**Kick-off: self-driving fogging cart**

Our customer is a start-up that treats orchards and large greenhouses against insects. Its staff now carry foggers on their backs through their own fumes. It wants a four-wheeled cart that drives itself along the rows by camera, with radio override, and carries a petrol-burning thermal fogger. The first units must be with users this season. We will build two a year.

**Work**
- Carry 13 kg of spray liquid and 3 kg of petrol. The liquid stays in the customer's own 13-litre can: body 140 x 250 x 400 mm, with its shoulder strap.
- Give water mist or oil smoke at any rate from 12 to 30 litres an hour.
- Aim the fog 40 degrees to either side, 20 degrees up and 5 degrees down.
- Work for an hour on one charge.

**Driving**
- 6 km/h on level ground, fully laden.
- Climb short ramps of 1 in 5, and stand on them without power.
- Stop within 1.5 m from full speed on dry, level ground when the stop is pressed or power is lost.
- Pass over a 60 mm high pipe lying between the wheels.
- Turn within a radius of 3 m.
- With a flat battery, one person must be able to push it and steer it by hand.

**Limits**
- 3.0 m long with the fogger at any height. It must pass a 1.0 m gap when the fogger points along the cart.
- 170 kg without liquid and petrol.
- 48 V, to suit the customer's chargers. Rated motor power for driving, steering, braking, aiming and pumping is 1,100 W in all.
- Outdoor use in dry weather, but in its own damp, drifting fog.

We have a general machine and fabrication shop with welding, painting and electronics benches. Suppliers nearby do casting, moulding, forging, printing, sheet work, gear cutting and heat treatment.

# The design

**What the ground asks of it**

I size at the limit: 170 kg plus 16 kg of liquids, or 1,825 N. A 1 in 5 ramp pulls back with 358 N, and soft ground at 5 % adds 91 N. On a 165 mm wheel radius, that is 74 N m at the axle. For strength I put a third of the weight, 610 N, on one wheel and multiply by three for kerbs.

**Fog behind, eyes in front**

The fogger points backwards, so the cart drives away from its fog. Cameras stand on a mast ahead of the can. The batteries hang low between the axles.

A burner with an electric blower would need power that the 1,100 W doesn't leave. A pulse-jet engine draws its own air. It is long, though: the barrel reaches 994 mm behind its tilt axis.

**Steered wheels rather than skid steering**

Skid steering saves the front linkage, but its tyres must scrub in every turn, and nobody can steer it by hand. I choose a steered front axle with a real steering wheel, its centre about 1.03 m above the ground, within reach of someone walking alongside.

Both axles hang on leaf springs, which also locate them, so no extra links are needed. A rigid chassis could lift a driven wheel on rough ground, and with an open differential that loses both drive and parking brake. The springs are stiff: three 40 x 6 mm leaves over 525 mm at the rear, clamped along the middle 70 mm, give about 150 N/mm, so 450 N sinks them 3 mm.

At full lock the front tyres swing in to about 210 mm from the centreline. The front springs therefore sit at 127.5 mm, under a narrower nose frame.

**A welded frame, a bolted stand**

The frame is mostly 25 mm square S235 tube, sawn, drilled in jigs and MIG-welded. Bolted aluminium profile would be quicker to change, but puts screwed joints in every load path. I keep profile for the fogger stand and mast, where adjustment helps. Sleeves welded through the tubes stop the main bolts from crushing them.

The front beam is a 48 x 2 mm tube. From tyre to spring perch the lever is 212 mm: 610 N x 212 mm / 3,190 mm³ = 41 MPa, or 122 MPa at a kerb, against 235 MPa yield.

**One motor, and a brake that needs no current**

Hub motors would need two controllers and a parking brake at each wheel. A motor on the frame would need a chain that tolerates spring travel. I put one 800 W motor on the axle, with two spur stages and a bought differential.

The ratio is 59/17 x 68/17 = 13.9, so 1,500 rpm gives 108 rpm, or 6.7 km/h. The motor's 5.1 N m becomes 66 N m after losses. A ramp's 74 N m is a short overload, well inside the 150 N m peak. At that peak the last gear pair carries 150 / 0.068 = 2,200 N. Over an 18 mm face at module 2, that is about 200 MPa in the tooth root, which suits 42CrMo4.

The half-shafts are C45. At the wheel bearing, 610 N x 61 mm on 20 mm diameter gives 47 MPa, or 142 MPa at a kerb. Their thin place is the inner end, with flats 13 mm across: taken as 13 mm round bar, 75 N m gives 174 MPa of shear. That is acceptable as a peak, not as a steady load.

The gear case is two halves milled from 6061, as two carts a year don't repay a casting pattern. In it, inner bearing rings are pressed on; outer rings slide into their seats with 0.3 mm of end float. The oil level lies above the axle so that the fast gear dips about 11 mm. The half-shaft seals therefore stand in oil.

A spring-applied 8 N m brake on the motor gives 111 N m at the wheels, or 673 N. With 5 N m it would be 421 N, which holds on a 1 in 5 ramp only while the linings are good. For worn or damp ones I add half as much again: 1.5 x 358 N x 0.165 m / 13.9 = 6.4 N m at least. The brake is wide, 100 mm, and only 18 mm thick, as the right spring passes 6 mm behind it. Drum brakes, pulled by a small gearmotor through rods, do the normal braking.

**Steering by motor or by hand**

A rack on the frame, with a link to each wheel, would change the toe as the springs move. Instead, a 12:1 box turns a drop arm, one drag link reaches the right knuckle, and a tie rod on the axle joins the two.

With half the weight in front and 0.7 friction, turning at standstill takes 912 N x 0.7 x 0.091 m = 58 N m; the lever combines the 85 mm from kingpin to tyre middle with the tyre's width. That is 4.8 N m at the column, where the power-steering unit gives 12 N m. By hand it is 26 N at the 370 mm wheel's rim, plus the drag of the unit.

The column meets the upright lower shaft at 49 degrees. A single universal joint would vary the speed between 0.66 and 1.52 times, so I use a double one.

**Aiming a long barrel**

Pan and tilt use the same self-locking 25 W worm gearmotor, so the barrel holds its aim without current. Tilt adds a 17-tooth pinion and a sector of an 83-tooth wheel: 10 N m becomes 44 N m after losses. That could hold 14 kg with its centre 320 mm off the pivot, about twice as far as I expect.

Pan drives through a ring that slips at 18 N m, or 18 N at the outlet, so a knock spares the worm. Dogs on the pan post end the travel at 45 degrees each way. A short upright beside the stand sits on a 73 mm spacer; this keeps it a little over 10 mm clear of the swinging heat shield.

**An engine that grows**

The hot parts are 304 stainless, sawn, turned or laser-cut, then TIG-welded. From head to mist nozzle the engine is 880 mm long; 535 degrees hotter, it grows 8 mm. It is fixed at the head only, and its spiders slide in the jacket. The nozzles pass through 22 mm windows, with at least 2 mm left at either end of the movement.

A pressure switch stops the liquid when the flame dies. The pump delivers 60 litres an hour and is pulsed to reach the lower rates. One valve, changed over by hand, selects mist or smoke.

**Wheels and bought parts**

Each rim is two halves spun from 1.5 mm steel, alike but for the valve hole, so one mandrel serves all. They are welded together, so undoing the wheel bolts can't split an inflated wheel.

I buy springs, brake shoes on their back plates, differential, steering gearboxes, motors and tyres. Four sealed 12 V, 20 Ah lead-acid blocks make 48 V. Lithium would be lighter, but needs battery management, and the mass limit doesn't force it.

**Wiring, assembly and service**

Main leads are 10 mm². Cables and hoses cross the pan and tilt axes in free loops. Key switch and stop button lie in series; opening either drops the drive contactor and lets the parking brake close.

The frame comes first, then the converter, the axles with their springs already bolted on, battery pack, brake linkage, steering, wheels, stand, fogger, can, mast, and last the cables and hoses. The pack is a drawer to the right. Besides its plug and four screws, the right cage bar and the brake's bell crank, link and rod must come off.

**Check against the brief**

- Driving by camera and radio: to be tested. The right steering post hides part of the ground from the lower camera; the upper one looks over it.
- Payload: petrol met; the tank holds 4.3 litres, about 3.2 kg. Liquid to be checked: inside a 2 mm wall, the can's 136 x 246 x 396 mm make 13.2 litres with sharp corners, but about 12.8 with the corners I drew, a little short of 13 kg of water. Wall and corners are guesses, so the customer's can must be filled and weighed. If it falls short, a larger can must be agreed with the customer.
- Mist and smoke, 12 to 30 litres an hour: to be tested.
- Aim: met, with 45 degrees each side, 25 up and 10 down. Fully panned, the outlet stands 0.7 m off the centreline and needs an open row.
- One hour: to be tested. At about 371 W average (230 W for driving on soft ground, 141 W for the rest) and 60 % of 960 Wh, I expect 1.6 hours.
- Speed: met by calculation, 6.7 km/h.
- Ramp: climbing is to be tested. Holding is met by calculation, 673 N against 358 N, if both rear tyres grip. With half the weight behind, 0.7 friction and the centre of mass taken 0.5 m up, they hold 519 N when the cart faces downhill. On 1 in 4 they hold 487 N against a pull of 443 N, too close to trust. Stopped at full speed down a 1 in 5 ramp, the tyres slide at about 482 N; that leaves 124 N, and the cart rolls about 2.6 m. This hazard stays open: the driving software must slow the cart before a ramp down, to a speed still to be worked out, and the manual must bar steeper ramps.
- Stopping: the rear tyres slide at about 490 N, before the brake does. On 186 kg that gives 0.7 m plus the brake's delay; to be tested.
- 60 mm pipe: met, with 77 mm under the gear case.
- Turning: met, about 2.6 m. At full lock the outer wheel turns 33 degrees where 29 would roll freely, so the tyres scrub.
- Pushing and steering by hand: to be tested. The parking brake has a hand release.
- Length: met, 2.68 m with the barrel at its lowest.
- Gap: met, 865 mm wide, about 910 mm at full lock.
- Mass: to be weighed. My first allowance was 132 kg; adding up the pieces gives about 152 kg.
- 48 V and 1,100 W: met, 800 + 200 + 4 x 25 W, without the small camera servos. Whether the customer's chargers suit sealed lead-acid blocks and the 5 A charging socket isn't shown; we have to ask.
- Damp fog: missed. The electronics bay is open and the wiring exposed. Driving away from the fog helps, but a cover is needed: a gasketed box on each side of the mast rail, which crosses the bay, both with sealed cable entries, and sealed housings and plugs for what lies outside them. The boxes' size, the cables' way in and the cooling have still to be worked out. The heat inside must then be measured.
- First units this season: not shown. Delivery times of the bought parts and our own shop hours have still to be added up.

Three more weak spots remain. The petrol tank stands 27 mm from the jacket, behind the hood's skirt and a second sheet that hangs on it, open above and below, with at least 6 mm of air on either side. Below that sheet, the lowest third of the tank still sees the jacket's underside. At 15 mm there would be room for the skirt alone. How warm the tank gets is not known, so its wall temperature must be measured before field use. After a knock, the pan sensor is wrong until the barrel is set against its stops again. Changing the pack disturbs the brake linkage, which must then be checked. A plate on the drawer calls for this: with the rear wheels raised, the drum brakes on and the parking brake released by hand, neither wheel may turn. A closed parking brake would let one good drum hold both wheels through the differential.

The model that follows has neither the boxes over the electronics nor the sealed housings and plugs yet, and they hold up its release.

design.py (build123d, millimetres) builds the pieces and their assembly, and ends with product, the parts list, where each made piece names the folder of its shop programs. Part 1 of 6:

FILE: design.py
"""Four-wheel fogging robot: a leaf-sprung 48 V cart that carries a pulse-jet fogger on a pan and tilt mount.

x runs forward from the rear axle and z up; the right-hand side is at -y.
"""

import functools
import math
from contextlib import contextmanager

from build123d import *


# ---------------------------------------------------------------- Main sizes

TYRE_D, TYRE_W = 330, 95
AXLE_Z = TYRE_D / 2
WHEELBASE = 1170
REAR_TRACK, FRONT_TRACK = 770, 700
DECK_Z, DECK_W, DECK_REAR, DECK_FRONT = 430, 430, -395, 790
NOSE_W, NOSE_REAR, NOSE_FRONT = 280, 755, 1475
PAN_X, TILT_Z = -178, 820
COLUMN_X, COLUMN_Z, COLUMN_RAKE = 1250, 650, 41
MAST_X, MAST_TOP = 560, 1255
STEER, TILT, CAMERA_TILT = 10, 7, 25

STEEL, WELDED_SHAFT, TURNING_STEEL = "mild steel S235", "structural steel S355", "free-cutting steel 11SMnPb30"
SHAFT_STEEL, GEAR_STEEL, STAINLESS = "steel C45", "alloy steel 42CrMo4", "stainless steel 304"
ALU, ALU_SHEET, ALU_PROFILE, HUB_ALU = "aluminium 6061-T6", "aluminium 5052-H32", "aluminium 6063-T6", "aluminium 7075-T6"
SILVER, OLIVE, BLACK, ORANGE, RED = "#b4bcc0 paint", "#6f7062 paint", "#1c1c1e paint", "#e08a3c paint", "#d5302c paint"
ZINC, BRIGHT, BLACK_PLASTIC, WHITE_PLASTIC = "zinc steel", "aluminium", "#18181a plastic", "#eceef0 plastic"

X, Y, Z, O = Vector(1, 0, 0), Vector(0, 1, 0), Vector(0, 0, 1), Vector(0, 0, 0)
SIDES = (-1, 1)
CUT = Mode.SUBTRACT
ON_BASE = (Align.CENTER, Align.CENTER, Align.MIN)
PITCH = {3: 0.5, 4: 0.7, 5: 0.8, 6: 1, 8: 1.25, 10: 1.5, 12: 1.75, 16: 2, 30: 1.5}
CLEAR = {3: 3.4, 4: 4.5, 5: 5.5, 6: 6.6, 8: 9, 10: 11}
PILOT = 3.3  # for 4.2 tapping screws
SLOT_LIP, KEY_HOLE = {20: 1.8, 30: 2.2}, 6.5  # of slotted profile; the hole lets a key through to a screw in the far slot
PANEL_HOLE = 22.3  # for 22 mm switches, IEC 60947-5-1
LEAD = 0.5  # lead-in chamfer of turned edges
# Cut edges that a hand meets are broken 0.2 to 0.3: small pieces are tumbled, large flat plates chamfered, large thin ones brushed
BEARING_FIT, SEAT_FIT, PRESS_FIT, SLIP_FIT = 0.01, 0.02, 0.03, 0.04
HOUSING_FIT = 0.01  # H7: an outer ring that stands still slides into its seat


def sin(degrees):
    return math.sin(math.radians(degrees))


def cos(degrees):
    return math.cos(math.radians(degrees))


def polar(radius, degrees):
    return radius * cos(degrees), radius * sin(degrees)


def circle_of(count, diameter, first=0):
    return [polar(diameter / 2, first + k * 360 / count) for k in range(count)]


def corners(dx, dy):
    return [(sx * dx / 2, sy * dy / 2) for sx in SIDES for sy in SIDES]


# ---------------------------------------------------------------- Parts list and features

PIECES = {}  # the parts list
_features = []


def piece(name, **entry):
    """Enters a piece in the parts list, and keeps the list of its features beside its solid."""

    def enter(make):
        PIECES[name] = entry if "bought" in entry else {"folder": make.__name__.removeprefix("make_"), **entry}

        @functools.cache
        def build():
            _features.clear()
            solid = make()
            build.features = list(_features)
            threads = [f for f in _features if f["kind"] == "tapped"]
            if threads and "bought" in entry:
                entry["threads"] = [{"male": False, "d": f["d"], "pitch": f["pitch"], "from": f["at"], "to": f["at"] + f["way"] * f["depth"]} for f in threads] + entry.get("threads", [])
            return solid

        build.title, build.entry = name, PIECES[name]
        return build

    return enter


def note(kind, **sizes):
    _features.append({"kind": kind, **sizes})


def block(xs, ys, zs, radius=0, about=Axis.Z, mode=Mode.ADD):
    """A box between limits; radius rounds the edges that run along one axis."""
    spans = [sorted(span) for span in (xs, ys, zs)]
    box = Solid.make_box(*(b - a for a, b in spans), Plane(origin=[a for a, _ in spans]))
    add(box.fillet(radius, box.edges().filter_by(about)) if radius else box, mode=mode)


def boss(d, start, way, length, mode=Mode.ADD):
    with Locations(Plane(origin=start, z_dir=way)):
        Cylinder(d / 2, length, align=ON_BASE, mode=mode)


def drill_point(d, start, way):
    with Locations(Plane(origin=start, z_dir=way)):
        Cone(d / 2, 0, d / 2 / math.tan(math.radians(59)), align=ON_BASE, mode=CUT)


def hole(d, start, way, depth, blind=False, reamed=False, sunk=0):
    """A drilled hole; sunk is the diameter of a 90 degree countersink."""
    start = Vector(start)
    boss(d, start, way, depth, CUT)
    if blind:
        drill_point(d, start + way * depth, way)
    if sunk:
        with Locations(Plane(origin=start, z_dir=way)):
            Cone(sunk / 2, 0, sunk / 2, align=ON_BASE, mode=CUT)
    note("hole", d=d, at=start, way=way, depth=depth, blind=blind, reamed=reamed, sunk=sunk)


def tapped(d, start, way, depth, blind=False, pitch=None, cored=False):
    """A tapped hole; a blind one is drilled three pitches deeper, a cored one runs in a bore that is there."""
    start, pitch = Vector(start), pitch or PITCH[d]
    core = round(d - pitch + 0.01, 1)
    boss(d, start, way, depth, CUT)
    if blind:
        boss(core, start, way, depth + 3 * pitch, CUT)
        drill_point(core, start + way * (depth + 3 * pitch), way)
    note("tapped", d=d, at=start, way=way, depth=depth, blind=blind, pitch=pitch, core=core, cored=cored)


def spun(points, mode=Mode.ADD):
    """The outline (radius, z) revolved about Z."""
    with BuildSketch(Plane.XZ) as outline:
        Polygon(*points, align=None)
    revolve(outline.sketch, Axis.Z, mode=mode)


def contour(steps, z, outward):
    """(radius, z) along steps of (diameter, end) or (diameter, end, diameter at the end), with a lead-in on each free edge."""
    points = []
    for k, (d, end, *taper) in enumerate(steps):
        d_end = taper[0] if taper else d
        before = steps[k - 1][2 if len(steps[k - 1]) > 2 else 0] if k else d - outward * 99
        after = steps[k + 1][0] if k + 1 < len(steps) else d_end - outward * 99
        free = [not taper and outward * (d - other) > 3 * LEAD for other in (before, after)]
        points += [(d / 2 - outward * LEAD, z), (d / 2, z + LEAD)] if free[0] else [(d / 2, z)]
        points += [(d / 2, end - LEAD), (d / 2 - outward * LEAD, end)] if free[1] else [(d_end / 2, end)]
        z = end
    return [p for k, p in enumerate(points) if not k or p != points[k - 1]]


def turned(outside, inside=None, start=0):
    """A turned body along Z from start; a bore of diameter 0 is solid."""
    outer = contour(outside, start, 1)
    inner = [(max(r, 0), z) for r, z in contour([(d or -9, *rest) for d, *rest in inside or [(0, outside[-1][1])]], start, -1)]
    inner = [p for k, p in enumerate(inner) if p[0] or not (0 < k < len(inner) - 1 and inner[k - 1][0] == inner[k + 1][0] == 0)]
    spun(outer + inner[::-1])
    note("turned", outer=outer, inner=inner)


def thread(d, tip, end):
    """An outside thread from its tip; it stays plain in the model."""
    note("thread", d=d, pitch=PITCH[d], tip=tip, end=end)


def key_seat(width, z0, z1, floor):
    """A round-ended slot in the +X side of a shaft, down to x = floor."""
    with BuildSketch(Plane((floor, 0, (z0 + z1) / 2), x_dir=Z, z_dir=X)) as slot:
        SlotOverall(z1 - z0, width)
    extrude(slot.sketch, 40, mode=CUT)
    note("key seat", width=width, z0=z0, z1=z1, floor=floor)


def keyway(width, floor, z0, z1):
    """A broached keyway in the +X side of a bore."""
    block((0, floor), (-width / 2, width / 2), (z0, z1), mode=CUT)
    note("keyway", width=width, floor=floor, z0=z0, z1=z1)


def flats(across, z0, z1):
    """Two flats on a shaft, facing +Y and -Y."""
    for s in SIDES:
        block((-40, 40), (s * across / 2, s * 40), (z0, z1), mode=CUT)
    note("flats", across=across, z0=z0, z1=z1)


def double_d(d, across):
    """The outline of a hole for a shaft with two flats."""
    with BuildSketch(mode=Mode.PRIVATE) as outline:
        Circle(d / 2)
        Rectangle(d + 1, across, mode=Mode.INTERSECT)
    return outline.sketch


def flatted_bore(d, across, z0, z1):
    """Broaches a bore for a shaft with two flats."""
    extrude(double_d(d, across).moved(Pos(0, 0, z0)), z1 - z0, dir=Z, mode=CUT)
    note("flatted bore", d=d, across=across, z0=z0, z1=z1)


def teeth(module, count, z0, z1, backlash=0.15):
    """Cuts 20 degree involute teeth into a blank; one tooth stands on +X."""
    pitch_r, tip = module * count / 2, module * (count / 2 + 1) + 0.3
    base, root = pitch_r * cos(20), pitch_r - 1.25 * module

    def involute(r):
        angle = math.acos(min(base / r, 1))
        return math.degrees(math.tan(angle) - angle)

    def half_gap(r):
        return 90 / count + math.degrees(backlash / 2 / pitch_r) - involute(pitch_r) + involute(r)

    low = max(base, root)
    radii = [low + (tip - low) * k / 4 for k in range(5)]
    with BuildSketch(mode=Mode.PRIVATE) as gap:
        with BuildLine():
            for s in SIDES:
                Spline(*[polar(r, s * half_gap(r)) for r in radii])
                if low > root:
                    Line(polar(root, s * half_gap(low)), polar(low, s * half_gap(low)))
            for r in (root, tip):
                Line(polar(r, -half_gap(r)), polar(r, half_gap(r)))
        make_face()
    with BuildSketch(Plane.XY.offset(z0)) as gaps:
        with PolarLocations(0, count, 180 / count):
            add(gap.sketch)
    extrude(gaps.sketch, z1 - z0, mode=CUT)
    note("teeth", module=module, count=count, z0=z0, z1=z1, backlash=backlash)


def sawn(section, z0, z1, mitres=(0, 0)):
    """A length of stock along Z; a mitre lengthens the +X side."""
    kind, spare = section["type"], 30 * any(mitres)
    with BuildSketch(Plane.XY.offset(z0 - spare)) as stock:
        if kind in ("tube", "round"):
            Circle(section["d"] / 2)
            if kind == "tube":
                Circle(section["d"] / 2 - section["wall"], mode=CUT)
        elif kind == "box":
            RectangleRounded(section["w"], section["h"], section["r"])
            RectangleRounded(section["w"] - 2 * section["wall"], section["h"] - 2 * section["wall"], section["r"] - section["wall"], mode=CUT)
        elif kind == "rect":
            Rectangle(section["w"], section["h"])
        elif kind == "angle":
            Rectangle(section["w"], section["wall"], align=(Align.MIN, Align.MIN))
            Rectangle(section["wall"], section["h"], align=(Align.MIN, Align.MIN))
        else:
            Polygon(*section["outline"], align=None)
            for core in section["holes"]:
                Polygon(*core, align=None, mode=CUT)
    extrude(stock.sketch, z1 - z0 + 2 * spare)
    for z, way, angle in ((z0, -1, mitres[0]), (z1, 1, mitres[1])):
        if spare:
            split(bisect_by=Plane((0, 0, z), z_dir=(-sin(angle), 0, way * cos(angle))), keep=Keep.BOTTOM)
    note("sawn", section=section, z0=z0, z1=z1, mitres=mitres)


def plate(outline, thickness):
    """A flat blank on z = 0."""
    extrude(outline.sketch, thickness)
    note("plate", outline=outline.sketch, thickness=thickness)


def strip(points, thickness, radius, plane):
    """The section of a sheet whose middle follows points, with bends of the given inside radius."""
    points = [Vector(p) for p in points]
    ways = [(b - a).normalized() for a, b in zip(points, points[1:])]
    with BuildSketch(plane, mode=Mode.PRIVATE) as section:
        with BuildLine():
            ends = []
            for s in SIDES:
                here = first = points[0] + Z.cross(ways[0]) * s * thickness / 2
                for corner, a, b in zip(points[1:], ways, ways[1:]):
                    hand = math.copysign(1, a.cross(b).Z)
                    centre = corner - a * (radius + thickness / 2) * math.tan(math.radians(a.get_angle(b) / 2)) + Z.cross(a) * hand * (radius + thickness / 2)
                    arc = [centre - Z.cross(w) * hand * (radius + thickness / 2 - s * hand * thickness / 2) for w in (a, (a + b).normalized(), b)]
                    Line(here, arc[0])
                    ThreePointArc(*arc)
                    here = arc[2]
                last = points[-1] + Z.cross(ways[-1]) * s * thickness / 2
                Line(here, last)
                ends.append((first, last))
            for a, b in zip(*ends):
                Line(a, b)
        make_face()
    return section.sketch


def folded(points, thickness, y0, y1):
    """A sheet from y0 to y1, folded so that its middle follows points (x, z); the inside radius is its thickness."""
    extrude(strip(points, thickness, thickness, Plane.XZ.offset(-y0)), y1 - y0, dir=Y)
    note("folded", points=points, thickness=thickness, y0=y0, y1=y1)


def bent(d, moves, start, heading, toward, wall=0, ends=()):
    """Rod or tube along moves: ("FEED", length), ("BEND", angle, radius) and ("TURN", angle); ends lists thread lengths."""
    note("bent", d=d, wall=wall, moves=moves, start=Vector(start), heading=heading, toward=toward, ends=ends)
    here, edges = Vector(start), []
    with BuildSketch(Plane(here, z_dir=heading)) as stock:
        Circle(d / 2)
        if wall:
            Circle(d / 2 - wall, mode=CUT)
    for word, size, *radius in moves:
        if word == "FEED":
            edges.append(Edge.make_line(here, here + heading * size))
        elif word == "TURN":
            toward = toward.rotate(Axis(O, heading), size)
        else:
            edges.append(Edge.make_three_point_arc(*(here + (heading * sin(a) + toward * (1 - cos(a))) * radius[0] for a in (0, size / 2, size))))
            heading, toward = heading * cos(size) + toward * sin(size), toward * cos(size) - heading * sin(size)
        here = edges[-1] @ 1
    sweep(stock.sketch, Wire(edges))


def link_outline(radii):
    """The outline round circles (x, y, radius) that are joined, one to the next, by their tangents."""
    with BuildSketch(mode=Mode.PRIVATE) as outline:
        for (x0, y0, r0), (x1, y1, r1) in zip(radii, radii[1:]):
            way = math.degrees(math.atan2(y1 - y0, x1 - x0))
            spread = math.degrees(math.acos((r0 - r1) / math.hypot(x1 - x0, y1 - y0)))
            a, b = Vector(x0, y0), Vector(x1, y1)
            with BuildLine():
                ThreePointArc(*(a + polar(r0, way + turn) for turn in (spread, 180, -spread)))
                ThreePointArc(*(b + polar(r1, way + turn) for turn in (-spread, 0, spread)))
                for turn in (spread, -spread):
                    Line(a + polar(r0, way + turn), b + polar(r1, way + turn))
            make_face()
    return outline.sketch


def cut_circles(d, places):
    with Locations(*places):
        Circle(d / 2, mode=CUT)


def slot_profile(size, cells=1):
    """Slotted aluminium profile of the 20 or 30 series, cells wide along X."""
    half = size / 2
    slot = {20: [(3.1, 10), (3.1, 8.2), (5.5, 8.2), (5.5, 7.2), (2.3, 4)], 30: [(4.1, 15), (4.1, 12.8), (8.2, 12.8), (8.2, 10.6), (3.6, 6)]}[size]
    side = [(u, v) for u, v in slot] + [(-u, v) for u, v in slot[::-1]]
    centres = [(k - (cells - 1) / 2) * size for k in range(cells)]
    end, edge = centres[-1], size / 20
    upper = [(end + v, -u) for u, v in side] + [(end + half, half - edge), (end + half - edge, half)]
    upper += [(c + u, v) for c in centres[::-1] for u, v in side] + [(-end - half + edge, half), (-end - half, half - edge)]
    core = 4.2 if size == 20 else 6.8
    holes = [[(c + u, v) for u, v in circle_of(16, core)] for c in centres]
    cavity = [(6, -2.3), (6, 2.3), (2.6, 5.7), (2.6, 8.2), (-2.6, 8.2), (-2.6, 5.7)]
    holes += [[(c + half + k * u, k * v) for k in SIDES for u, v in cavity] for c in centres[:-1]]
    holes += [[(x + u, y + v) for u, v in circle_of(8, 4.2)] for x, y in corners(23.2, 23.2) if size == 30]
    return {"type": "polygon", "outline": upper + [(-u, -v) for u, v in upper], "holes": holes}


# ---------------------------------------------------------------- Standard parts

STANDARDS = {"Cap screw": "ISO4762", "Button screw": "ISO7380", "Sunk screw": "ISO10642", "Hex bolt": "ISO4017", "Set screw": "ISO4026", "Tapping screw": "TAPPING", "Lock nut": "ISO10511", "Nut": "ISO4032", "Washer": "ISO7089", "Dowel": "ISO2338", "Inner ring": "BEARING", "Outer ring": "BEARING"}
HEXAGON = {3: (5.5, 2, 2.4, 4), 4: (7, 2.8, 3.2, 5), 5: (8, 3.5, 4.7, 6.2), 6: (10, 4, 5.2, 7), 8: (13, 5.3, 6.8, 9.2), 10: (16, 6.4, 8.4, 11.4), 12: (18, 7.5, 10.8, 14.4), 16: (24, 10, 14.8, 19.6)}  # across flats; head, nut, lock nut
CAP_HEAD = {3: 5.5, 4: 7, 5: 8.5, 6: 10, 8: 13, 10: 16}
BUTTON_HEAD = {3: 5.7, 4: 7.6, 5: 9.5, 6: 10.5, 8: 14}
WASHER = {4: (4.3, 9, 0.8), 5: (5.3, 10, 1), 6: (6.4, 12, 1.6), 8: (8.4, 16, 1.6), 12: (13, 24, 2.5), 16: (17, 30, 3)}
BEARINGS = {6002: (15, 32, 9), 6004: (20, 42, 12), 6005: (25, 47, 12), 6201: (12, 32, 10), 6202: (15, 35, 11), 6203: (17, 40, 12), 6204: (20, 47, 14), 6804: (20, 32, 7), 6901: (12, 24, 6)}  # all with two lip seals


def hexagon(across, z0, z1, mode=Mode.ADD):
    with BuildSketch(Plane.XY.offset(z0)) as outline:
        RegularPolygon(across / 2, 6, major_radius=False)
    extrude(outline.sketch, z1 - z0, mode=mode)


@functools.cache
def make_standard(name):
    """A screw, nut, washer, dowel or bearing ring, by its name."""
    kind, size = name.rsplit(" ", 1)
    PIECES[name] = {"bought": f"{STANDARDS[kind]} {size}"}
    d, length = (*map(float, size.lstrip("M").split("x")), 0)[:2]
    with BuildPart() as part:
        if kind.endswith("ring"):
            bore, outside, width = BEARINGS[d]
            race = bore + 0.32 * (outside - bore)
            inner, outer = (bore, race) if kind == "Inner ring" else (race + 0.1, outside)
            spun([(inner / 2, 0), (outer / 2, 0), (outer / 2, width), (inner / 2, width)])
        elif kind == "Washer":
            bore, outside, thickness = WASHER[d]
            spun([(bore / 2, 0), (outside / 2, 0), (outside / 2, thickness), (bore / 2, thickness)])
        elif kind == "Dowel":
            spun([(0, 0), (d / 2 - 0.5, 0), (d / 2, 0.5), (d / 2, length - 0.5), (d / 2 - 0.5, length), (0, length)])
        elif kind in ("Nut", "Lock nut"):
            across, _, height, locked = HEXAGON[d]
            hexagon(across, 0, height)
            if kind == "Lock nut":
                spun([(0, height), (0.47 * across, height), (0.4 * across, locked), (0, locked)])
            boss(d, O, Z, locked, CUT)
        elif kind == "Tapping screw":
            spun([(0, -length), (0.1 * d, -length), (d / 2, 0.8 * d - length), (d / 2, 0), (0.95 * d, 0), (0.95 * d, 0.48 * d), (0.62 * d, 0.83 * d), (0, 0.83 * d)])
            for a, b in ((0.45, 0.1), (0.1, 0.45)):
                block((-a * d, a * d), (-b * d, b * d), (0.4 * d, d), mode=CUT)
        else:
            shank = [(0, -length), (d / 2 - 0.5, -length), (d / 2, 0.5 - length)]
            top = {"Cap screw": d, "Button screw": 0.55 * d}.get(kind, 0)
            if kind == "Cap screw":
                spun(shank + [(d / 2, 0), (CAP_HEAD[d] / 2, 0), (CAP_HEAD[d] / 2, 0.9 * d), (0.45 * CAP_HEAD[d], d), (0, d)])
            elif kind == "Button screw":
                spun(shank + [(d / 2, 0), (BUTTON_HEAD[d] / 2, 0), (0.47 * BUTTON_HEAD[d], 0.2 * d), (0.42 * d, top), (0, top)])
            elif kind == "Sunk screw":
                spun(shank + [(d / 2, -0.62 * d), (1.12 * d, 0), (0, 0)])
            else:
                spun(shank + [(d / 2, 0), (0, 0)])
            if kind == "Hex bolt":
                hexagon(HEXAGON[d][0], 0, HEXAGON[d][1])
            else:
                hexagon(0.8 * d if kind == "Cap screw" else 0.5 * d, top - 0.4 * d, top, CUT)
    return part.part


# ---------------------------------------------------------------- Placing

PLACES, BODIES, JOINS, ORDER, JOINTS = {}, {"chassis": []}, [], [], []
LOOPS, COUPLES, FOLLOWERS, STOPS, DRIVES, CABLES = [], [], [], [], [], []
_steps = [ORDER]
TAPPER = "Tapping screw 4.2x9.5"


def seat(origin=O, z=Z, x=None):
    return (Plane(origin, z_dir=z) if x is None else Plane(origin, x_dir=x, z_dir=z)).location


class Bench:
    """A frame in which the copies of one body are placed, in the order in which they are fitted."""

    def __init__(self, body="chassis", frame=Location()):
        self.body, self.frame = body, frame

    def of(self, body):
        return Bench(body, self.frame)

    def at(self, origin=O, z=Z, x=X):
        return Bench(self.body, self.frame * seat(origin, z, x))

    def point(self, *place):
        return (self.frame * Pos(Vector(*place))).position

    def way(self, direction):
        return self.point(direction) - self.point(O)

    def put(self, name, origin=O, z=Z, x=None, way=None, travel=40, along_with=False, path=(), in_place=None, **joins):
        """Places a copy that comes from way (its own Z, if left out); joins are given as weld=[copies]."""
        PLACES.setdefault(name, []).append(self.frame * seat(origin, z, X if x is None and abs(z.Z) == 1 else x))
        copy = f"{name}-{len(PLACES[name])}"
        BODIES.setdefault(self.body, []).append(copy)
        JOINS.extend([copy, other, kind] for kind, others in joins.items() for other in others)
        if along_with:
            _steps[-1][-1]["put"].append(copy)
        else:
            how = {"in_place": in_place} if in_place else {"path": [self.way(move) for move in path]} if path else {"from": self.way(way or z), "travel": travel}
            _steps[-1].append({"put": [copy], **how})
        return copy

    def screws(self, name, places, z=Z, grip=0, nut_path=()):
        """Screws whose heads bear at places and face z; with a grip, each gets a lock nut, and without one, thread locker."""
        size, length = name.rsplit(" ", 1)[1].split("x")
        for p in places:
            self.put(name, p, z, travel=float(length) + 2)
            if grip:
                self.put(f"Lock nut {size}", Vector(p) - z * grip, -z, travel=float(length) - grip + 2, path=nut_path)

    def bearing(self, size, origin, way, shaft_body, shaft=None, housing=None, z=Z, travel=20):
        """A ball bearing whose outer ring belongs to this body."""
        outer = self.put(f"Outer ring {size}", origin, z, way=way, travel=travel, press=[housing] if housing else [])
        inner = self.of(shaft_body).put(f"Inner ring {size}", origin, z, along_with=True, press=[shaft] if shaft else [])
        return inner, outer

    @contextmanager
    def group(self, name, way=None, travel=0, path=()):
        """What is placed meanwhile is built aside, and then fitted as one."""
        steps = []
        _steps.append(steps)
        yield
        _steps.pop()
        how = {"path": [self.way(move) for move in path]} if path else {"from": self.way(way), "travel": travel}
        _steps[-1] += [{"group": name, "steps": steps}, {"put": [f"@{name}"], **how}]

    def hinge(self, name, on, origin=O, axis=Z, **words):
        JOINTS.append({"name": name, "type": "hinge", "on": on, "moves": self.body, "at": self.point(origin), "axis": self.way(axis), **words})

    def loop(self, other, origin=O, axis=Z):
        LOOPS.append({"between": [self.body, other], "at": self.point(origin), "axis": self.way(axis)})


CART = Bench()
HAND = {-1: "right", 1: "left"}


# ---------------------------------------------------------------- Frame, nose and battery cage: MIG-welded tube

RAIL = 25
RAIL_TUBE = {"type": "box", "w": RAIL, "h": RAIL, "wall": 1.5, "r": 2.5}
SIDE_RAIL_TUBE = {**RAIL_TUBE, "wall": 2, "r": 3}  # spans from the rear axle to the nose
FRONT_RAIL_TUBE = {**RAIL_TUBE, "wall": 2.5, "r": 3.5}  # carries the nose
SLEEVE_TUBE, SLEEVE_HOLE = {"type": "tube", "d": 14, "wall": 2.5}, 14.2  # sleeves are welded in and dressed flush
SMALL_SLEEVE_TUBE, SMALL_SLEEVE_HOLE = {"type": "tube", "d": 8, "wall": 1.2}, 8.2
BAR_TUBE = {"type": "box", "w": 20, "h": 20, "wall": 1.5, "r": 2.5}
RAIL_Y, RAIL_Z, UNDER_DECK = (DECK_W - RAIL) / 2, DECK_Z - RAIL / 2, DECK_Z - RAIL
NOSE_Y, NOSE_Z, NOSE_TOP = (NOSE_W - RAIL) / 2, DECK_Z + RAIL / 2, DECK_Z + RAIL
CAGE_REAR, CAGE_FRONT, CAGE_FLOOR, CAGE_BAR_Z = 340, 730, 205, 325
CAGE_X = (CAGE_REAR + CAGE_FRONT) / 2
CAGE_POSTS = (CAGE_REAR + RAIL / 2, CAGE_FRONT - RAIL / 2)
CAGE_SPAN = CAGE_FRONT - CAGE_REAR - 2 * RAIL
BEARER_YS = (-90, 45)
PLUG_SCREWS = (236, 258)
STAND_POSTS, STAND_Y = (-305, -50), 200
PLATE_FRONT, SHEET, GROMMET_HOLE = 280, 2, 32
PLATE_SCREWS = (-365, -175, 50, 245)
MAST_RAIL_X, MAST_RAIL_BOLTS = MAST_X + 10, (-30, 30)
TRAY_SCREW_Y, FLOOR_SCREW_X = 150, 140
STEERING_POSTS = (1005, 1045)
DOUBLER_LENGTH, BOX_BEARER_PITCH = 180, 125
SPRING_W, SPRING_BLOCK, CHEEK = 40, (20, 40), 5
HANGER_GAP = SPRING_W + 1  # the eye goes in freely, and its bolt draws the cheeks up
HANGER_DROP, SHACKLE_DROP, SHACKLE_LENGTH, SHACKLE_LEAN = 90, 25, 78, 22
REAR_HANGER_X, REAR_SHACKLE_X, FRONT_HANGER_X, FRONT_SHACKLE_X = 258, -236, 1385, 914
EYE_BORE, CHEEK_BORE, SHACKLE_PIVOT, SHACKLE_PLAY = 10.2, 10.5, 14, 0.6
BRAKE_SHAFT_X, BRAKE_SHAFT_Z, BRAKE_MOTOR_X, BRAKE_MOTOR_Z = 750, 372, 672, 460
BOX_BOLTS = circle_of(4, 70, 45)


@piece("Side rail", material=STEEL, finish=SILVER)
def make_side_rail():
    with BuildPart() as rail:
        sawn(SIDE_RAIL_TUBE, DECK_REAR + RAIL / 2, DECK_FRONT - RAIL / 2, (45, 45))
        for z in STAND_POSTS:
            hole(SLEEVE_HOLE, (STAND_Y - RAIL_Y, RAIL / 2, z), -Y, RAIL)
        for z in MAST_RAIL_BOLTS:
            hole(SMALL_SLEEVE_HOLE, (0, RAIL / 2, MAST_RAIL_X + z), -Y, RAIL)
        for z in PLATE_SCREWS:
            hole(PILOT, (0, RAIL / 2, z), -Y, RAIL)
    return rail.part


@piece("End rail", material=STEEL, finish=SILVER)
def make_end_rail():
    with BuildPart() as rail:
        sawn(RAIL_TUBE, -RAIL_Y, RAIL_Y, (45, 45))
    return rail.part


@piece("Front rail", material=STEEL, finish=SILVER)
def make_front_rail():
    with BuildPart() as rail:
        sawn(FRONT_RAIL_TUBE, -RAIL_Y, RAIL_Y, (45, 45))
    return rail.part


@piece("Crush sleeve", material=STEEL, finish=SILVER)
def make_crush_sleeve():
    with BuildPart() as sleeve:
        sawn(SLEEVE_TUBE, 0, RAIL)
    return sleeve.part


@piece("Small crush sleeve", material=STEEL, finish=SILVER)
def make_small_crush_sleeve():
    with BuildPart() as sleeve:
        sawn(SMALL_SLEEVE_TUBE, 0, RAIL)
    return sleeve.part


@piece("Cross rail", material=STEEL, finish=SILVER)
def make_cross_rail():
    with BuildPart() as rail:
        sawn(RAIL_TUBE, RAIL - DECK_W / 2, DECK_W / 2 - RAIL)
        for s in SIDES:
            hole(PILOT, (0, RAIL / 2, s * TRAY_SCREW_Y), -Y, RAIL)  # tray screws, and vents
    return rail.part


@piece("Nose rail", material=STEEL, finish=SILVER)
def make_nose_rail():
    with BuildPart() as rail:
        sawn(RAIL_TUBE, NOSE_REAR, NOSE_FRONT - RAIL / 2, (0, 45))
        for z in STEERING_POSTS:
            hole(SLEEVE_HOLE, (0, RAIL / 2, z), -Y, RAIL)
    return rail.part


@piece("Nose end", material=STEEL, finish=SILVER)
def make_nose_end():
    with BuildPart() as rail:
        sawn(RAIL_TUBE, -NOSE_Y, NOSE_Y, (45, 45))
    return rail.part


@piece("Nose doubler", material=STEEL, finish=OLIVE)
def make_nose_doubler():
    with BuildPart() as rail:
        sawn(RAIL_TUBE, 0, DOUBLER_LENGTH)
    return rail.part


@piece("Nose tie", material=STEEL, finish=SILVER)
def make_nose_tie():
    """Leads the nose's bending on into the cage."""
    with BuildPart() as rail:
        sawn(RAIL_TUBE, CAGE_FRONT, DECK_FRONT - RAIL)
    return rail.part


@piece("Box bearer", material=STEEL, finish=OLIVE)
def make_box_bearer():
    with BuildPart() as rail:
        sawn(RAIL_TUBE, -NOSE_W / 2, NOSE_W / 2)
    return rail.part


@piece("Box plate", material=STEEL, finish=OLIVE)
def make_box_plate():
    with BuildPart() as part:
        with BuildSketch() as outline:
            RectangleRounded(BOX_BEARER_PITCH + 10, 100, 6)
            Circle(20.1, mode=CUT)
            cut_circles(CLEAR[8], BOX_BOLTS)
        plate(outline, CHEEK)
    return part.part


@piece("Cage post", material=STEEL, finish=SILVER)
def make_cage_post():
    with BuildPart() as rail:
        sawn(RAIL_TUBE, CAGE_FLOOR, UNDER_DECK)
        hole(SMALL_SLEEVE_HOLE, (RAIL / 2, 0, CAGE_BAR_Z), -X, RAIL)
        for z in PLUG_SCREWS:
            hole(PILOT, (RAIL / 2, 0, z), -X, 2)  # the pack socket's screws, and vents
    return rail.part


@piece("Cage sill", material=STEEL, finish=SILVER)
def make_cage_sill():
    with BuildPart() as rail:
        sawn(RAIL_TUBE, CAGE_REAR - CAGE_X, CAGE_FRONT - CAGE_X)
        for s in SIDES:
            hole(PILOT, (0, RAIL / 2, s * FLOOR_SCREW_X), -Y, 2)
    return rail.part


@piece("Cage bar", material=STEEL, finish=SILVER)
def make_cage_bar():
    with BuildPart() as rail:
        sawn(BAR_TUBE, -CAGE_SPAN / 2, CAGE_SPAN / 2)
        for s in SIDES:
            hole(PILOT, (0, BAR_TUBE["h"] / 2, s * FLOOR_SCREW_X), -Y, 2)  # floor screws, and vents
    return rail.part


@piece("Cage cross bar", material=STEEL, finish=SILVER)
def make_cage_cross_bar():
    with BuildPart() as rail:
        sawn(BAR_TUBE, RAIL - DECK_W / 2, DECK_W / 2 - RAIL)
        hole(PILOT, (0, -BAR_TUBE["h"] / 2, 0), Y, 2)  # vent
    return rail.part


@piece("Tube insert", bought="threaded insert M5 for square tube 20 x 1.5", material="steel", finish=ZINC, grams=9)
def make_tube_insert():
    half = BAR_TUBE["w"] / 2 - BAR_TUBE["wall"]
    with BuildPart() as insert:
        block((-half, half), (-half, half), (-12, 0), 3)
        tapped(5, O, -Z, 12)
    return insert.part


@piece("Shackle block", material=STEEL, finish=OLIVE)
def make_shackle_block():
    half = (SPRING_W - SHACKLE_PLAY) / 2
    with BuildPart() as part:
        sawn({"type": "rect", "w": SPRING_BLOCK[0], "h": SPRING_BLOCK[1]}, -half, half)
        hole(SHACKLE_PIVOT + 0.2, (0, SPRING_BLOCK[1] / 2 - SHACKLE_DROP, half), -Z, 2 * half)
    return part.part


@piece("Shackle sleeve", material="phosphor bronze", finish="bronze")
def make_shackle_sleeve():
    """The bolt clamps the shackles on it, and it turns in the block."""
    with BuildPart() as sleeve:
        sawn({"type": "tube", "d": SHACKLE_PIVOT, "wall": (SHACKLE_PIVOT - EYE_BORE) / 2}, -SPRING_W / 2, SPRING_W / 2)
    return sleeve.part


@piece("Hanger box", material=STEEL, finish=OLIVE)
def make_hanger_box():
    with BuildPart() as part:
        sawn({"type": "box", "w": SPRING_BLOCK[0], "h": SPRING_BLOCK[1], "wall": 2, "r": 3}, -HANGER_GAP / 2, HANGER_GAP / 2)
        hole(PILOT, (0, -SPRING_BLOCK[1] / 2, 0), Y, 2)  # vent
    return part.part


@piece("Hanger cheek", material=STEEL, finish=OLIVE)
def make_hanger_cheek():
    with BuildPart() as part:
        with BuildSketch() as outline:
            add(link_outline([(0, 0, 17), (0, HANGER_DROP, 27)]))
            split(bisect_by=Plane.ZX.offset(HANGER_DROP - 6), keep=Keep.BOTTOM)
            Circle(CHEEK_BORE / 2, mode=CUT)
        plate(outline, CHEEK)
    return part.part


@piece("Brake shaft hanger", material=STEEL, finish=SILVER)
def make_brake_shaft_hanger():
    with BuildPart() as part:
        with BuildSketch() as outline:
            Circle(18)
            Rectangle(36, RAIL_Z + 4 - BRAKE_SHAFT_Z, align=(Align.CENTER, Align.MIN))
        plate(outline, CHEEK)
        hole(20, (0, 0, CHEEK), -Z, CHEEK, reamed=True)
    return part.part


BRAKE_MOTOR_BOLTS, BRAKE_MOTOR_PILOT = circle_of(4, 35, 45), 25


@piece("Brake motor plate", material=STEEL, finish=BLACK)
def make_brake_motor_plate():
    with BuildPart() as part:
        with BuildSketch() as outline:
            Circle(25)
            Rectangle(50, BRAKE_MOTOR_Z - UNDER_DECK - 6, align=(Align.CENTER, Align.MAX))
            Circle(BRAKE_MOTOR_PILOT / 2 + 0.1, mode=CUT)
            cut_circles(CLEAR[4], BRAKE_MOTOR_BOLTS)
        plate(outline, 3)
    return part.part


def weld_frame():
    """Returns the hangers of the brake shaft."""
    rails = {s: CART.put("Side rail", (0, s * RAIL_Y, RAIL_Z), X, Y * s, way=Z) for s in SIDES}
    both = list(rails.values())
    CART.put("End rail", (DECK_REAR + RAIL / 2, 0, RAIL_Z), Y, -X, way=-X, weld=both)
    front = CART.put("Front rail", (DECK_FRONT - RAIL / 2, 0, RAIL_Z), Y, X, way=X, weld=both)
    crossing = [CART.put("Cross rail", (x, 0, RAIL_Z), Y, -X, way=Z, weld=both) for x in (STAND_POSTS[1] + 45, PLATE_FRONT - 65, *CAGE_POSTS)]
    for s in SIDES:
        CART.put("Nose tie", (0, s * NOSE_Y, RAIL_Z), X, Y, way=Z, weld=[crossing[-1], front])
    posts = {(x, s): CART.put("Cage post", (x, s * RAIL_Y, 0), Z, X * out, way=-Z, weld=[rails[s]]) for x, out in zip(CAGE_POSTS, SIDES) for s in SIDES}
    for (x, s), upright in posts.items():
        CART.put("Small crush sleeve", (x - RAIL / 2, s * RAIL_Y, CAGE_BAR_Z), X, weld=[upright])
    CART.put("Cage cross bar", (CAGE_POSTS[0], 0, CAGE_BAR_Z), Y, -X, way=-X, weld=[posts[CAGE_POSTS[0], s] for s in SIDES])
    sills = [CART.put("Cage sill", (CAGE_X, s * RAIL_Y, CAGE_FLOOR - RAIL / 2), X, Y, way=-Z, weld=[posts[x, s] for x in CAGE_POSTS]) for s in SIDES]
    ends = [CART.put("Cross rail", (x, 0, CAGE_FLOOR - RAIL / 2), Y, -X, way=-Z, weld=sills) for x in CAGE_POSTS]
    for y in BEARER_YS:
        CART.put("Cage bar", (CAGE_X, y, CAGE_FLOOR - BAR_TUBE["h"] / 2), X, Y, way=-Z, weld=ends)
    noses = {s: CART.put("Nose rail", (0, s * NOSE_Y, NOSE_Z), X, Y * s, way=Z, weld=[front]) for s in SIDES}
    CART.put("Nose end", (NOSE_FRONT - RAIL / 2, 0, NOSE_Z), Y, X, way=X, weld=noses.values())
    bearers = [CART.put("Box bearer", (COLUMN_X + s * BOX_BEARER_PITCH / 2, 0, RAIL_Z), Y, X, way=-Z, weld=noses.values()) for s in SIDES]
    CART.put("Box plate", (COLUMN_X, 0, UNDER_DECK), -Z, weld=bearers)
    hangers = {}
    for s in SIDES:
        for xs, y, z, rail in ((STAND_POSTS, STAND_Y, UNDER_DECK, rails[s]), (STEERING_POSTS, NOSE_Y, DECK_Z, noses[s])):
            for x in xs:
                CART.put("Crush sleeve", (x, s * y, z), weld=[rail])
        for x in MAST_RAIL_BOLTS:
            CART.put("Small crush sleeve", (MAST_RAIL_X + x, s * RAIL_Y, UNDER_DECK), weld=[rails[s]])
        doubler = CART.put("Nose doubler", (DECK_FRONT, s * NOSE_Y, RAIL_Z), X, Y, way=-Z, weld=[front, noses[s]])
        for x, y, top, rail, fixed in ((REAR_SHACKLE_X, RAIL_Y, UNDER_DECK, rails[s], False), (REAR_HANGER_X, RAIL_Y, UNDER_DECK, rails[s], True), (FRONT_SHACKLE_X, NOSE_Y, UNDER_DECK, doubler, False), (FRONT_HANGER_X, NOSE_Y, DECK_Z, noses[s], True)):
            lug = CART.put("Hanger box" if fixed else "Shackle block", (x, s * y, top - SPRING_BLOCK[1] / 2), -Y, X, way=-Z, weld=[rail])
            for face in SIDES if fixed else ():
                CART.put("Hanger cheek", (x, s * y + face * HANGER_GAP / 2, top - HANGER_DROP), Y * face, X * -face, way=-Z, weld=[lug])
        hangers[s] = CART.put("Brake shaft hanger", (BRAKE_SHAFT_X, s * DECK_W / 2, BRAKE_SHAFT_Z), Y * s, X * -s, weld=[rails[s]])
    CART.put("Brake motor plate", (BRAKE_MOTOR_X, -DECK_W / 2, BRAKE_MOTOR_Z), -Y, X, weld=[rails[-1]])
    return hangers


# ---------------------------------------------------------------- Leaf springs

# They give 3 mm under the cart's weight, and the shackles swing with them; both stand still at the loaded height
LEAF, LEAF_SHARES, LEAF_FLAT, EYE_R = 6, (1, 0.72, 0.45), 48, 16
REAR_SPRING_TOP, FRONT_SPRING_TOP = 243, 266
PACK = LEAF * len(LEAF_SHARES)
SHACKLE_EYE_Z = UNDER_DECK - SHACKLE_DROP - SHACKLE_LENGTH * cos(SHACKLE_LEAN)
SHACKLE_SET_BACK = SHACKLE_LENGTH * sin(SHACKLE_LEAN)
AXLE_TUBE = {"type": "tube", "d": 48, "wall": 2}
PERCH_T, SPRING_PLATE_T = 20, 6
U_BOLT_R, U_BOLT_PITCH, U_BOLT_THREAD = AXLE_TUBE["d"] / 2 + 5, 54, 35
U_BOLT_LEGS = {name: top + SPRING_PLATE_T + 15 - AXLE_Z for name, top in (("Rear", REAR_SPRING_TOP), ("Front", FRONT_SPRING_TOP))}


def leaf_spring(eyes):
    """A three-leaf pack whose flat middle has its top on y = 0; eyes are (x, y)."""
    with BuildPart() as pack:
        block((-LEAF_FLAT, LEAF_FLAT), (-PACK, 0), (-SPRING_W / 2, SPRING_W / 2))
        for ex, ey in eyes:
            s, run, rise = math.copysign(1, ex), abs(ex) - LEAF_FLAT, ey + LEAF
            radius = (run**2 + rise**2 - EYE_R**2) / (2 * rise - 2 * EYE_R)
            sweep_angle = math.degrees(math.asin(run / (radius - EYE_R)))

            def on_leaf(depth, share):
                r = radius - LEAF + depth
                return s * (LEAF_FLAT + r * sin(sweep_angle * share)), radius - LEAF - r * cos(sweep_angle * share)

            for top, bottom, first, last, width in [(k * LEAF, (k + 1) * LEAF, 0, share, SPRING_W) for k, share in enumerate(LEAF_SHARES)] + [(-2, 2 * LEAF + 2, 0.55, 0.65, SPRING_W + 4)]:
                with BuildSketch():
                    with BuildLine():
                        for depth in (top, bottom):
                            ThreePointArc(*(on_leaf(depth, share) for share in (first, (first + last) / 2, last)))
                        for share in (first, last):
                            Line(on_leaf(top, share), on_leaf(bottom, share))
                    make_face()
                extrude(amount=width / 2, both=True)
            boss(2 * EYE_R + 1, (ex, ey, -SPRING_W / 2), Z, SPRING_W)
            boss(EYE_BORE, (ex, ey, -SPRING_W / 2), Z, SPRING_W, CUT)
        boss(12, (0, -PACK - 5, 0), Y, PACK + 12)  # centre bolt
    return pack.part


@piece("Rear spring", bought="leaf spring 3 x 40 x 6, 525 between bushed eyes", material="spring steel", finish="#8c8d80 paint", grams=2300)
def make_rear_spring():
    return leaf_spring([(REAR_SHACKLE_X - SHACKLE_SET_BACK, SHACKLE_EYE_Z - REAR_SPRING_TOP), (REAR_HANGER_X, UNDER_DECK - HANGER_DROP - REAR_SPRING_TOP)])


@piece("Front spring", bought="leaf spring 3 x 40 x 6, 500 between bushed eyes", material="spring steel", finish=OLIVE, grams=2200)
def make_front_spring():
    return leaf_spring([(FRONT_SHACKLE_X - SHACKLE_SET_BACK - WHEELBASE, SHACKLE_EYE_Z - FRONT_SPRING_TOP), (FRONT_HANGER_X - WHEELBASE, DECK_Z - HANGER_DROP - FRONT_SPRING_TOP)])


@piece("Shackle", material=STEEL, finish="#a9a994 paint")
def make_shackle():
    with BuildPart() as part:
        with BuildSketch() as outline:
            Rectangle(SHACKLE_LENGTH, 22, align=(Align.MIN, Align.CENTER))
            with Locations((0, 0), (SHACKLE_LENGTH, 0)):
                Circle(16)
                Circle(EYE_BORE / 2, mode=CUT)
        plate(outline, CHEEK)
    return part.part


@piece("Spring plate", material=STEEL, finish="#a9a994 paint")
def make_spring_plate():
    with BuildPart() as part:
        with BuildSketch() as outline:
            RectangleRounded(2 * U_BOLT_R + 30, U_BOLT_PITCH + 28, 10)
            Circle(6.1, mode=CUT)
            cut_circles(CLEAR[10], corners(2 * U_BOLT_R, U_BOLT_PITCH))
        plate(outline, SPRING_PLATE_T)
    return part.part


def u_bolt(leg):
    with BuildPart() as part:
        bent(10, [("FEED", leg), ("BEND", 180, U_BOLT_R), ("FEED", leg)], (-U_BOLT_R, 0, leg), -Z, X, ends=(U_BOLT_THREAD, U_BOLT_THREAD))
    return part.part


def u_bolt_threads(leg):
    return [{"male": True, "d": 10, "pitch": PITCH[10], "from": [s * U_BOLT_R, 0, leg], "to": [s * U_BOLT_R, 0, leg - U_BOLT_THREAD]} for s in SIDES]


@piece("Rear U bolt", material=STEEL, finish=ZINC, threads=u_bolt_threads(U_BOLT_LEGS["Rear"]))
def make_rear_u_bolt():
    return u_bolt(U_BOLT_LEGS["Rear"])


@piece("Front U bolt", material=STEEL, finish=ZINC, threads=u_bolt_threads(U_BOLT_LEGS["Front"]))
def make_front_u_bolt():
    return u_bolt(U_BOLT_LEGS["Front"])


def perch(spring_top):
    height = spring_top - PACK - AXLE_Z
    with BuildPart() as part:
        with BuildSketch() as outline:
            Polygon((-24, 12), (24, 12), (35, height - 10), (35, height), (-35, height), (-35, height - 10), align=None)
            Circle(AXLE_TUBE["d"] / 2, mode=CUT)
            if height > 75:
                cut_circles(24, [(0, height - 30)])
        plate(outline, PERCH_T)
        hole(14, (0, height, PERCH_T / 2), -Y, 6, blind=True)  # takes the spring's centre bolt, with play to line the eye up with its hanger
    return part.part


@piece("Rear perch", material=STEEL, finish=BLACK)
def make_rear_perch():
    return perch(REAR_SPRING_TOP)


@piece("Front perch", material=STEEL, finish=BLACK)
def make_front_perch():
    return perch(FRONT_SPRING_TOP)

def hang_axle(name, x, y, spring_top, hanger_x, hanger_top, shackle_x, build_axle):
    """Bolts the springs to an axle, and lifts both into the hangers."""
    with CART.group(f"sprung {name.lower()} axle", -Z, 120):
        build_axle()
        for s in SIDES:
            CART.put(f"{name} spring", (x, s * y, spring_top), -Y, X, way=Z)
            CART.put("Spring plate", (x, s * y, spring_top))
            for face in SIDES:
                CART.put(f"{name} U bolt", (x, s * y + face * U_BOLT_PITCH / 2, AXLE_Z), way=-Z, travel=U_BOLT_LEGS[name] + 30)
            for k, (dx, dy) in enumerate(corners(2 * U_BOLT_R, U_BOLT_PITCH)):
                CART.put("Lock nut M10", (x + dx, s * y + dy, spring_top + SPRING_PLATE_T), travel=45, along_with=k > 0)
    for s in SIDES:
        pivot, down = Vector(shackle_x, s * y, UNDER_DECK - SHACKLE_DROP), Vector(-sin(SHACKLE_LEAN), 0, -cos(SHACKLE_LEAN))
        CART.put("Shackle sleeve", pivot, Y * s, travel=SPRING_W + 2)
        for face in SIDES:
            CART.put("Shackle", pivot + Y * face * SPRING_W / 2, Y * face, down, travel=15)
        for eye, gap in ((pivot, SPRING_W), (pivot + down * SHACKLE_LENGTH, SPRING_W), (Vector(hanger_x, s * y, hanger_top - HANGER_DROP), HANGER_GAP)):
            CART.screws("Hex bolt M10x65", [eye + Y * s * (gap / 2 + CHEEK)], Y * s, grip=gap + 2 * CHEEK)


# ---------------------------------------------------------------- Rear axle: motor, two spur stages and differential

# Counter gear, ring gear and differential dip in oil, filled up to the level plug; the joint faces of case and flanges take a liquid gasket
MOTOR_LEAN, END_FLOAT = 35, 0.3
FAST_MODULE, SLOW_MODULE, PINION_TEETH, FAST_TEETH, SLOW_TEETH = 1.5, 2, 17, 59, 68
COUNTER_X = SLOW_MODULE * (PINION_TEETH + SLOW_TEETH) / 2
MOTOR_X = COUNTER_X + FAST_MODULE * (PINION_TEETH + FAST_TEETH) / 2
CASE_DEPTH, CASE_ROOM = 56, 36
CASE_OUTLINE, CASE_POCKET = [(0, 0, 88), (MOTOR_X, 0, 68)], [(0, 0, 73), (MOTOR_X, 0, 53)]
CASE_SCREWS = [polar(80.5, a) for a in (95, 150, 210, 265)] + [(x, s * y) for x, y in ((80, 70), (172, 52)) for s in SIDES]
CASE_DOWELS = [(-80.5, 0), (MOTOR_X + 60.5, 0)]
FLANGE_BOLTS, TIE_BOLTS, RING_BOLTS, BACK_PLATE_BOLTS = circle_of(4, 74, 45), circle_of(4, 120, 45), circle_of(6, 84), circle_of(4, 66, 45)
FAST_FACE, SLOW_FACE, RING_WEB = (-30, -16), (14, 32), 10
SHELL_D, STATOR_D, SHELL_FOOT, SHELL_END, CAP_END, STACK = 110, 100, 54, 143, 158, (73, 123)
MOTOR_BEARING, GLAND_Z = SHELL_FOOT - BEARINGS[6203][2], STACK[1] + 8
LEVEL_RISE = 18  # degrees by which the level plug stands above the axle
BREATHER, OIL_PLUGS = (MOTOR_X + 25, 36), (polar(62, 180 - LEVEL_RISE - MOTOR_LEAN), polar(66, 270 - MOTOR_LEAN))  # at the top, where it is filled; level and drain
PARKING_D, PARKING_T, PARKING_BOLTS, PARKING_FLATS = 100, 18, circle_of(3, 88, 90), (10, 8)
TUBE_START, TUBE_END, TUBE_SPIGOT = 66, 300, AXLE_TUBE["d"] - 2 * AXLE_TUBE["wall"] - 0.3
WHEEL_BEARING, BRAKE_REGISTER = (318, 330), 2  # the bearing stands proud of its cup, and centres the brake
CUP_END = WHEEL_BEARING[1] - BRAKE_REGISTER
HALF_SHAFT_D = 25  # its shoulder bears the pull of the axle nut, 80 N m
RIM_T, DRUM_T, WHEEL_BOLTS, HUB_FLANGE_D, HUB_FLANGE_T, HUB_D = 1.5, 5, circle_of(4, 100, 8), 122, 15, 56
REAR_RIM_FACE = REAR_TRACK / 2 - RIM_T
REAR_HUB_START, REAR_HUB_END, HALF_SHAFT_END, HUB_KEY = WHEEL_BEARING[1] + 8, 396, 422, (350, 378)
CAM_X, CAM_LEVER, ROD_Y = 54, 54, 241
CAM, ANCHOR_X, ANCHOR_D, LINING = (16, 8), -56, 14, (CUP_END + 8, CUP_END + 30)
DRUM_BORE, LINING_GAP = 130, 0.5
DIFFERENTIAL = "bevel differential gearbox, 70 mm case, for 17 mm half-shafts"
DRIVE_MOTOR = "frameless brushless motor 48 V 800 W 1500 rpm with Hall sensors"
DRUM_BRAKE = "drum brake 130 mm, back plate with 42 mm register, sprung shoes, cam and lever"
PARKING_BRAKE = "spring-applied motor brake 8 N m, 100 x 18, released by 12 V 24 W or by its hand lever"


def case_half(motor_side):
    """Half of the gear case; its joint face lies on z = 0."""
    with BuildPart() as case:
        extrude(link_outline(CASE_OUTLINE), CASE_DEPTH, dir=Z)
        extrude(link_outline(CASE_POCKET), CASE_ROOM, dir=Z, mode=CUT)
        spare = 0 if motor_side else END_FLOAT
        bores = [(47 + HOUSING_FIT, 0, CASE_ROOM, 48 + spare, True), (42, 0, 48 + spare, CASE_DEPTH, True), (35 + HOUSING_FIT, COUNTER_X, CASE_ROOM, 47 + spare, True), (26, COUNTER_X, 47 + spare, 48.5, False)]  # diameter, x, from, to, a fit
        if motor_side:
            bores += [(32, MOTOR_X, CASE_ROOM, MOTOR_BEARING + 1, True), (SHELL_D + 0.1, MOTOR_X, CASE_DEPTH, SHELL_FOOT, False), (40 + HOUSING_FIT, MOTOR_X, SHELL_FOOT, MOTOR_BEARING, True)]
        for d, x, z0, z1, _ in bores:
            boss(d, (x, 0, min(z0, z1)), Z, abs(z1 - z0), CUT)
        note("milled", outline=CASE_OUTLINE, height=CASE_DEPTH, pocket=CASE_POCKET, depth=CASE_ROOM, bores=bores)
        for x, y in FLANGE_BOLTS:
            tapped(8, (x, y, CASE_DEPTH), -Z, 13, blind=True)
        for x, y in CASE_DOWELS:
            hole(6 if motor_side else 6.05, (x, y, 0), Z, 12, blind=True, reamed=True)
        for x, y in CASE_SCREWS:
            tapped(6, (x, y, 0), Z, 16, blind=True) if motor_side else hole(CLEAR[6], (x, y, 0), Z, CASE_DEPTH)
        if motor_side:
            for x, y in TIE_BOLTS:
                tapped(5, (MOTOR_X + x, y, CASE_DEPTH), -Z, 11, blind=True)
        else:
            for x, y in (BREATHER, *OIL_PLUGS):
                tapped(10, (x, y, CASE_DEPTH), -Z, CASE_DEPTH - CASE_ROOM)
    return case.part


@piece("Gear case", material=ALU, finish=BLACK)
def make_gear_case():
    return case_half(True)


@piece("Gear case cover", material=ALU, finish=BLACK)
def make_gear_case_cover():
    return case_half(False)


def tip_d(module, count):
    return module * (count + 2)


@piece("Motor shaft", material=GEAR_STEEL, finish="steel")
def make_motor_shaft():
    with BuildPart() as shaft:
        turned([(tip_d(FAST_MODULE, PINION_TEETH), 31), (20 + BEARING_FIT, MOTOR_BEARING), (17 + BEARING_FIT, SHELL_FOOT + 2), (16 + PRESS_FIT, SHELL_END), (12 + BEARING_FIT, SHELL_END + 10), (PARKING_FLATS[0], CAP_END + 12)], start=15)
        flats(PARKING_FLATS[1], CAP_END, CAP_END + 12)
        teeth(FAST_MODULE, PINION_TEETH, 15, 31)
    return shaft.part


@piece("Motor shell", material=ALU, finish=BLACK)
def make_motor_shell():
    with BuildPart() as shell:
        turned([(SHELL_D, SHELL_END)], [(STATOR_D - 4, STACK[0]), (STATOR_D + 2 * SLIP_FIT, SHELL_END)], SHELL_FOOT)
        tapped(16, (0, -SHELL_D / 2, GLAND_Z), Y, 6, pitch=1.5)
    return shell.part


@piece("Motor cap", material=ALU, finish=BLACK)
def make_motor_cap():
    with BuildPart() as cap:
        turned([(STATOR_D, SHELL_END), (134, CAP_END)], [(32 + HOUSING_FIT, SHELL_END + 10 + END_FLOAT), (24, CAP_END)], SHELL_END - 4)
        for x, y in TIE_BOLTS:
            hole(CLEAR[5], (x, y, CAP_END), -Z, CAP_END - SHELL_END)
        for x, y in PARKING_BOLTS:
            tapped(4, (x, y, CAP_END), -Z, 10, blind=True)
    return cap.part


@piece("Parking brake", bought=PARKING_BRAKE, material="steel", finish="blackened steel", grams=790)
def make_parking_brake():
    """Without current its springs clamp the disc: 111 N m at the wheels, which holds the laden cart on a slope of 1 in 5 even with worn linings."""
    with BuildPart() as brake:
        turned([(PARKING_D, PARKING_T)], [(18.1, 2), (76.4, 6), (18.1, 13), (0, PARKING_T)])
        block((PARKING_D / 2 - 2, PARKING_D / 2 + 55), (-6, 6), (PARKING_T - 5, PARKING_T - 1))  # hand lever, drawn at rest
        for x, y in PARKING_BOLTS:
            boss(CLEAR[4], (x, y, 0), Z, PARKING_T, CUT)
            boss(8, (x, y, PARKING_T - 5), Z, 5, CUT)
    return brake.part


@piece("Parking brake disc", bought=PARKING_BRAKE, material="steel", finish="steel", grams=70)
def make_parking_brake_disc():
    with BuildPart() as disc:
        turned([(18, 2.1), (76, 5.9), (18, 12)], start=0.5)
        extrude(double_d(*(size + 0.05 for size in PARKING_FLATS)), 12, dir=Z, mode=CUT)
    return disc.part


@piece("Breather", bought="breather plug M10 with baffle", material="brass", finish="brass", grams=14, threads=[{"male": True, "d": 10, "pitch": 1.5, "from": [0, 0, 0], "to": [0, 0, -10]}])
def make_breather():
    with BuildPart() as plug:
        turned([(10, 8), (15, 15)], [(4, 11), (0, 15)], -10)
        hexagon(14, 0, 5)
        boss(4, O, Z, 5, CUT)
        boss(2, (-5, 0, 6.5), X, 10, CUT)
    return plug.part


@piece("Cable gland", bought="cable gland M16 x 1.5 for 5 to 10 mm", material="PA6", finish=BLACK_PLASTIC, grams=7, threads=[{"male": True, "d": 16, "pitch": 1.5, "from": [0, 0, 0], "to": [0, 0, -8]}])
def make_cable_gland():
    with BuildPart() as gland:
        turned([(16, 7), (18, 22)], start=-8)
        hexagon(19, 0, 3.5)
        hexagon(19, 6, 17)
        boss(9.2, (0, 0, -8), Z, 30, CUT)
    return gland.part


@piece("Sealing ring", bought="sealing ring DIN 7603 A 10 x 16 x 1.5", material="copper", finish="copper", grams=1.6)
def make_sealing_ring():
    with BuildPart() as ring:
        spun([(5.1, 0), (8, 0), (8, 1.5), (5.1, 1.5)])
    return ring.part


@piece("Motor stator", bought=DRIVE_MOTOR, material="copper", finish="copper", grams=2100)
def make_motor_stator():
    a, b = STACK
    with BuildPart() as stator:
        spun([(33, a - 11), (46, a - 11), (46, a), (STATOR_D / 2, a), (STATOR_D / 2, b), (46, b), (46, b + 11), (33, b + 11), (33, b + 8), (22, b + 8), (22, b + 6), (33, b + 6), (33, b), (31, b), (31, a), (33, a)])  # with the ring of Hall sensors
    return stator.part


@piece("Motor rotor", bought=DRIVE_MOTOR, material="steel", finish="blackened steel", grams=1000)
def make_motor_rotor():
    with BuildPart() as rotor:
        turned([(60.8, STACK[1])], [(16, STACK[1])], STACK[0])
    return rotor.part


@piece("Countershaft", material=GEAR_STEEL, finish="steel")
def make_countershaft():
    with BuildPart() as shaft:
        turned([(15 + BEARING_FIT, -CASE_ROOM), (20 + PRESS_FIT, FAST_FACE[1]), (26, SLOW_FACE[0] - 1), (tip_d(SLOW_MODULE, PINION_TEETH), SLOW_FACE[1] + 1), (20, CASE_ROOM), (15 + BEARING_FIT, 47)], start=-47)
        key_seat(6 - SEAT_FIT, -34, -18, 6.5)
        teeth(SLOW_MODULE, PINION_TEETH, SLOW_FACE[0] - 1, SLOW_FACE[1] + 1)
    return shaft.part


@piece("Counter gear", material=GEAR_STEEL, finish="steel")
def make_counter_gear():
    with BuildPart() as gear:
        turned([(36, FAST_FACE[0]), (tip_d(FAST_MODULE, FAST_TEETH), FAST_FACE[1])], [(20, FAST_FACE[1])], -35)
        keyway(6, 12.8, -35, FAST_FACE[1])
        teeth(FAST_MODULE, FAST_TEETH, *FAST_FACE)
    return gear.part


@piece("Ring gear", material=GEAR_STEEL, finish="steel")
def make_ring_gear():
    with BuildPart() as gear:
        turned([(tip_d(SLOW_MODULE, SLOW_TEETH), SLOW_FACE[1])], [(70, SLOW_FACE[0] + RING_WEB), (112, SLOW_FACE[1])], SLOW_FACE[0])
        for x, y in RING_BOLTS:
            tapped(6, (x, y, SLOW_FACE[0]), Z, RING_WEB)
        teeth(SLOW_MODULE, SLOW_TEETH, *SLOW_FACE)
    return gear.part


@piece("Differential case", bought=DIFFERENTIAL, material="ductile iron", finish="cast iron", grams=620)
def make_differential_case():
    with BuildPart() as case:
        turned([(25 + BEARING_FIT, -CASE_ROOM), (31, 2 - CASE_ROOM), (70 - SLIP_FIT, 6), (98, SLOW_FACE[0]), (70 - SLIP_FIT, CASE_ROOM - 2), (31, CASE_ROOM), (25 + BEARING_FIT, 48)], [(18, -30), (24.1, -22), (60, 22), (24.1, 30), (18, 48)], -48)
        block((-18, 18), (-40, 40), (-20, 4), mode=CUT)
        boss(10, (-35, 0, 0), X, 70, CUT)
        for x, y in RING_BOLTS:
            boss(CLEAR[6], (x, y, 6), Z, 8, CUT)
    return case.part


@piece("Differential planets", bought=DIFFERENTIAL, material="steel", finish="steel", grams=110)
def make_differential_planets():
    with BuildPart() as planets:
        half = [(5, 16.5), (9.7, 16.5), (14.5, 24.5), (9, 28), (5, 28), (5, 34), (0, 34)]
        spun([(r, -z) for r, z in half[::-1]] + half)
    return planets.part
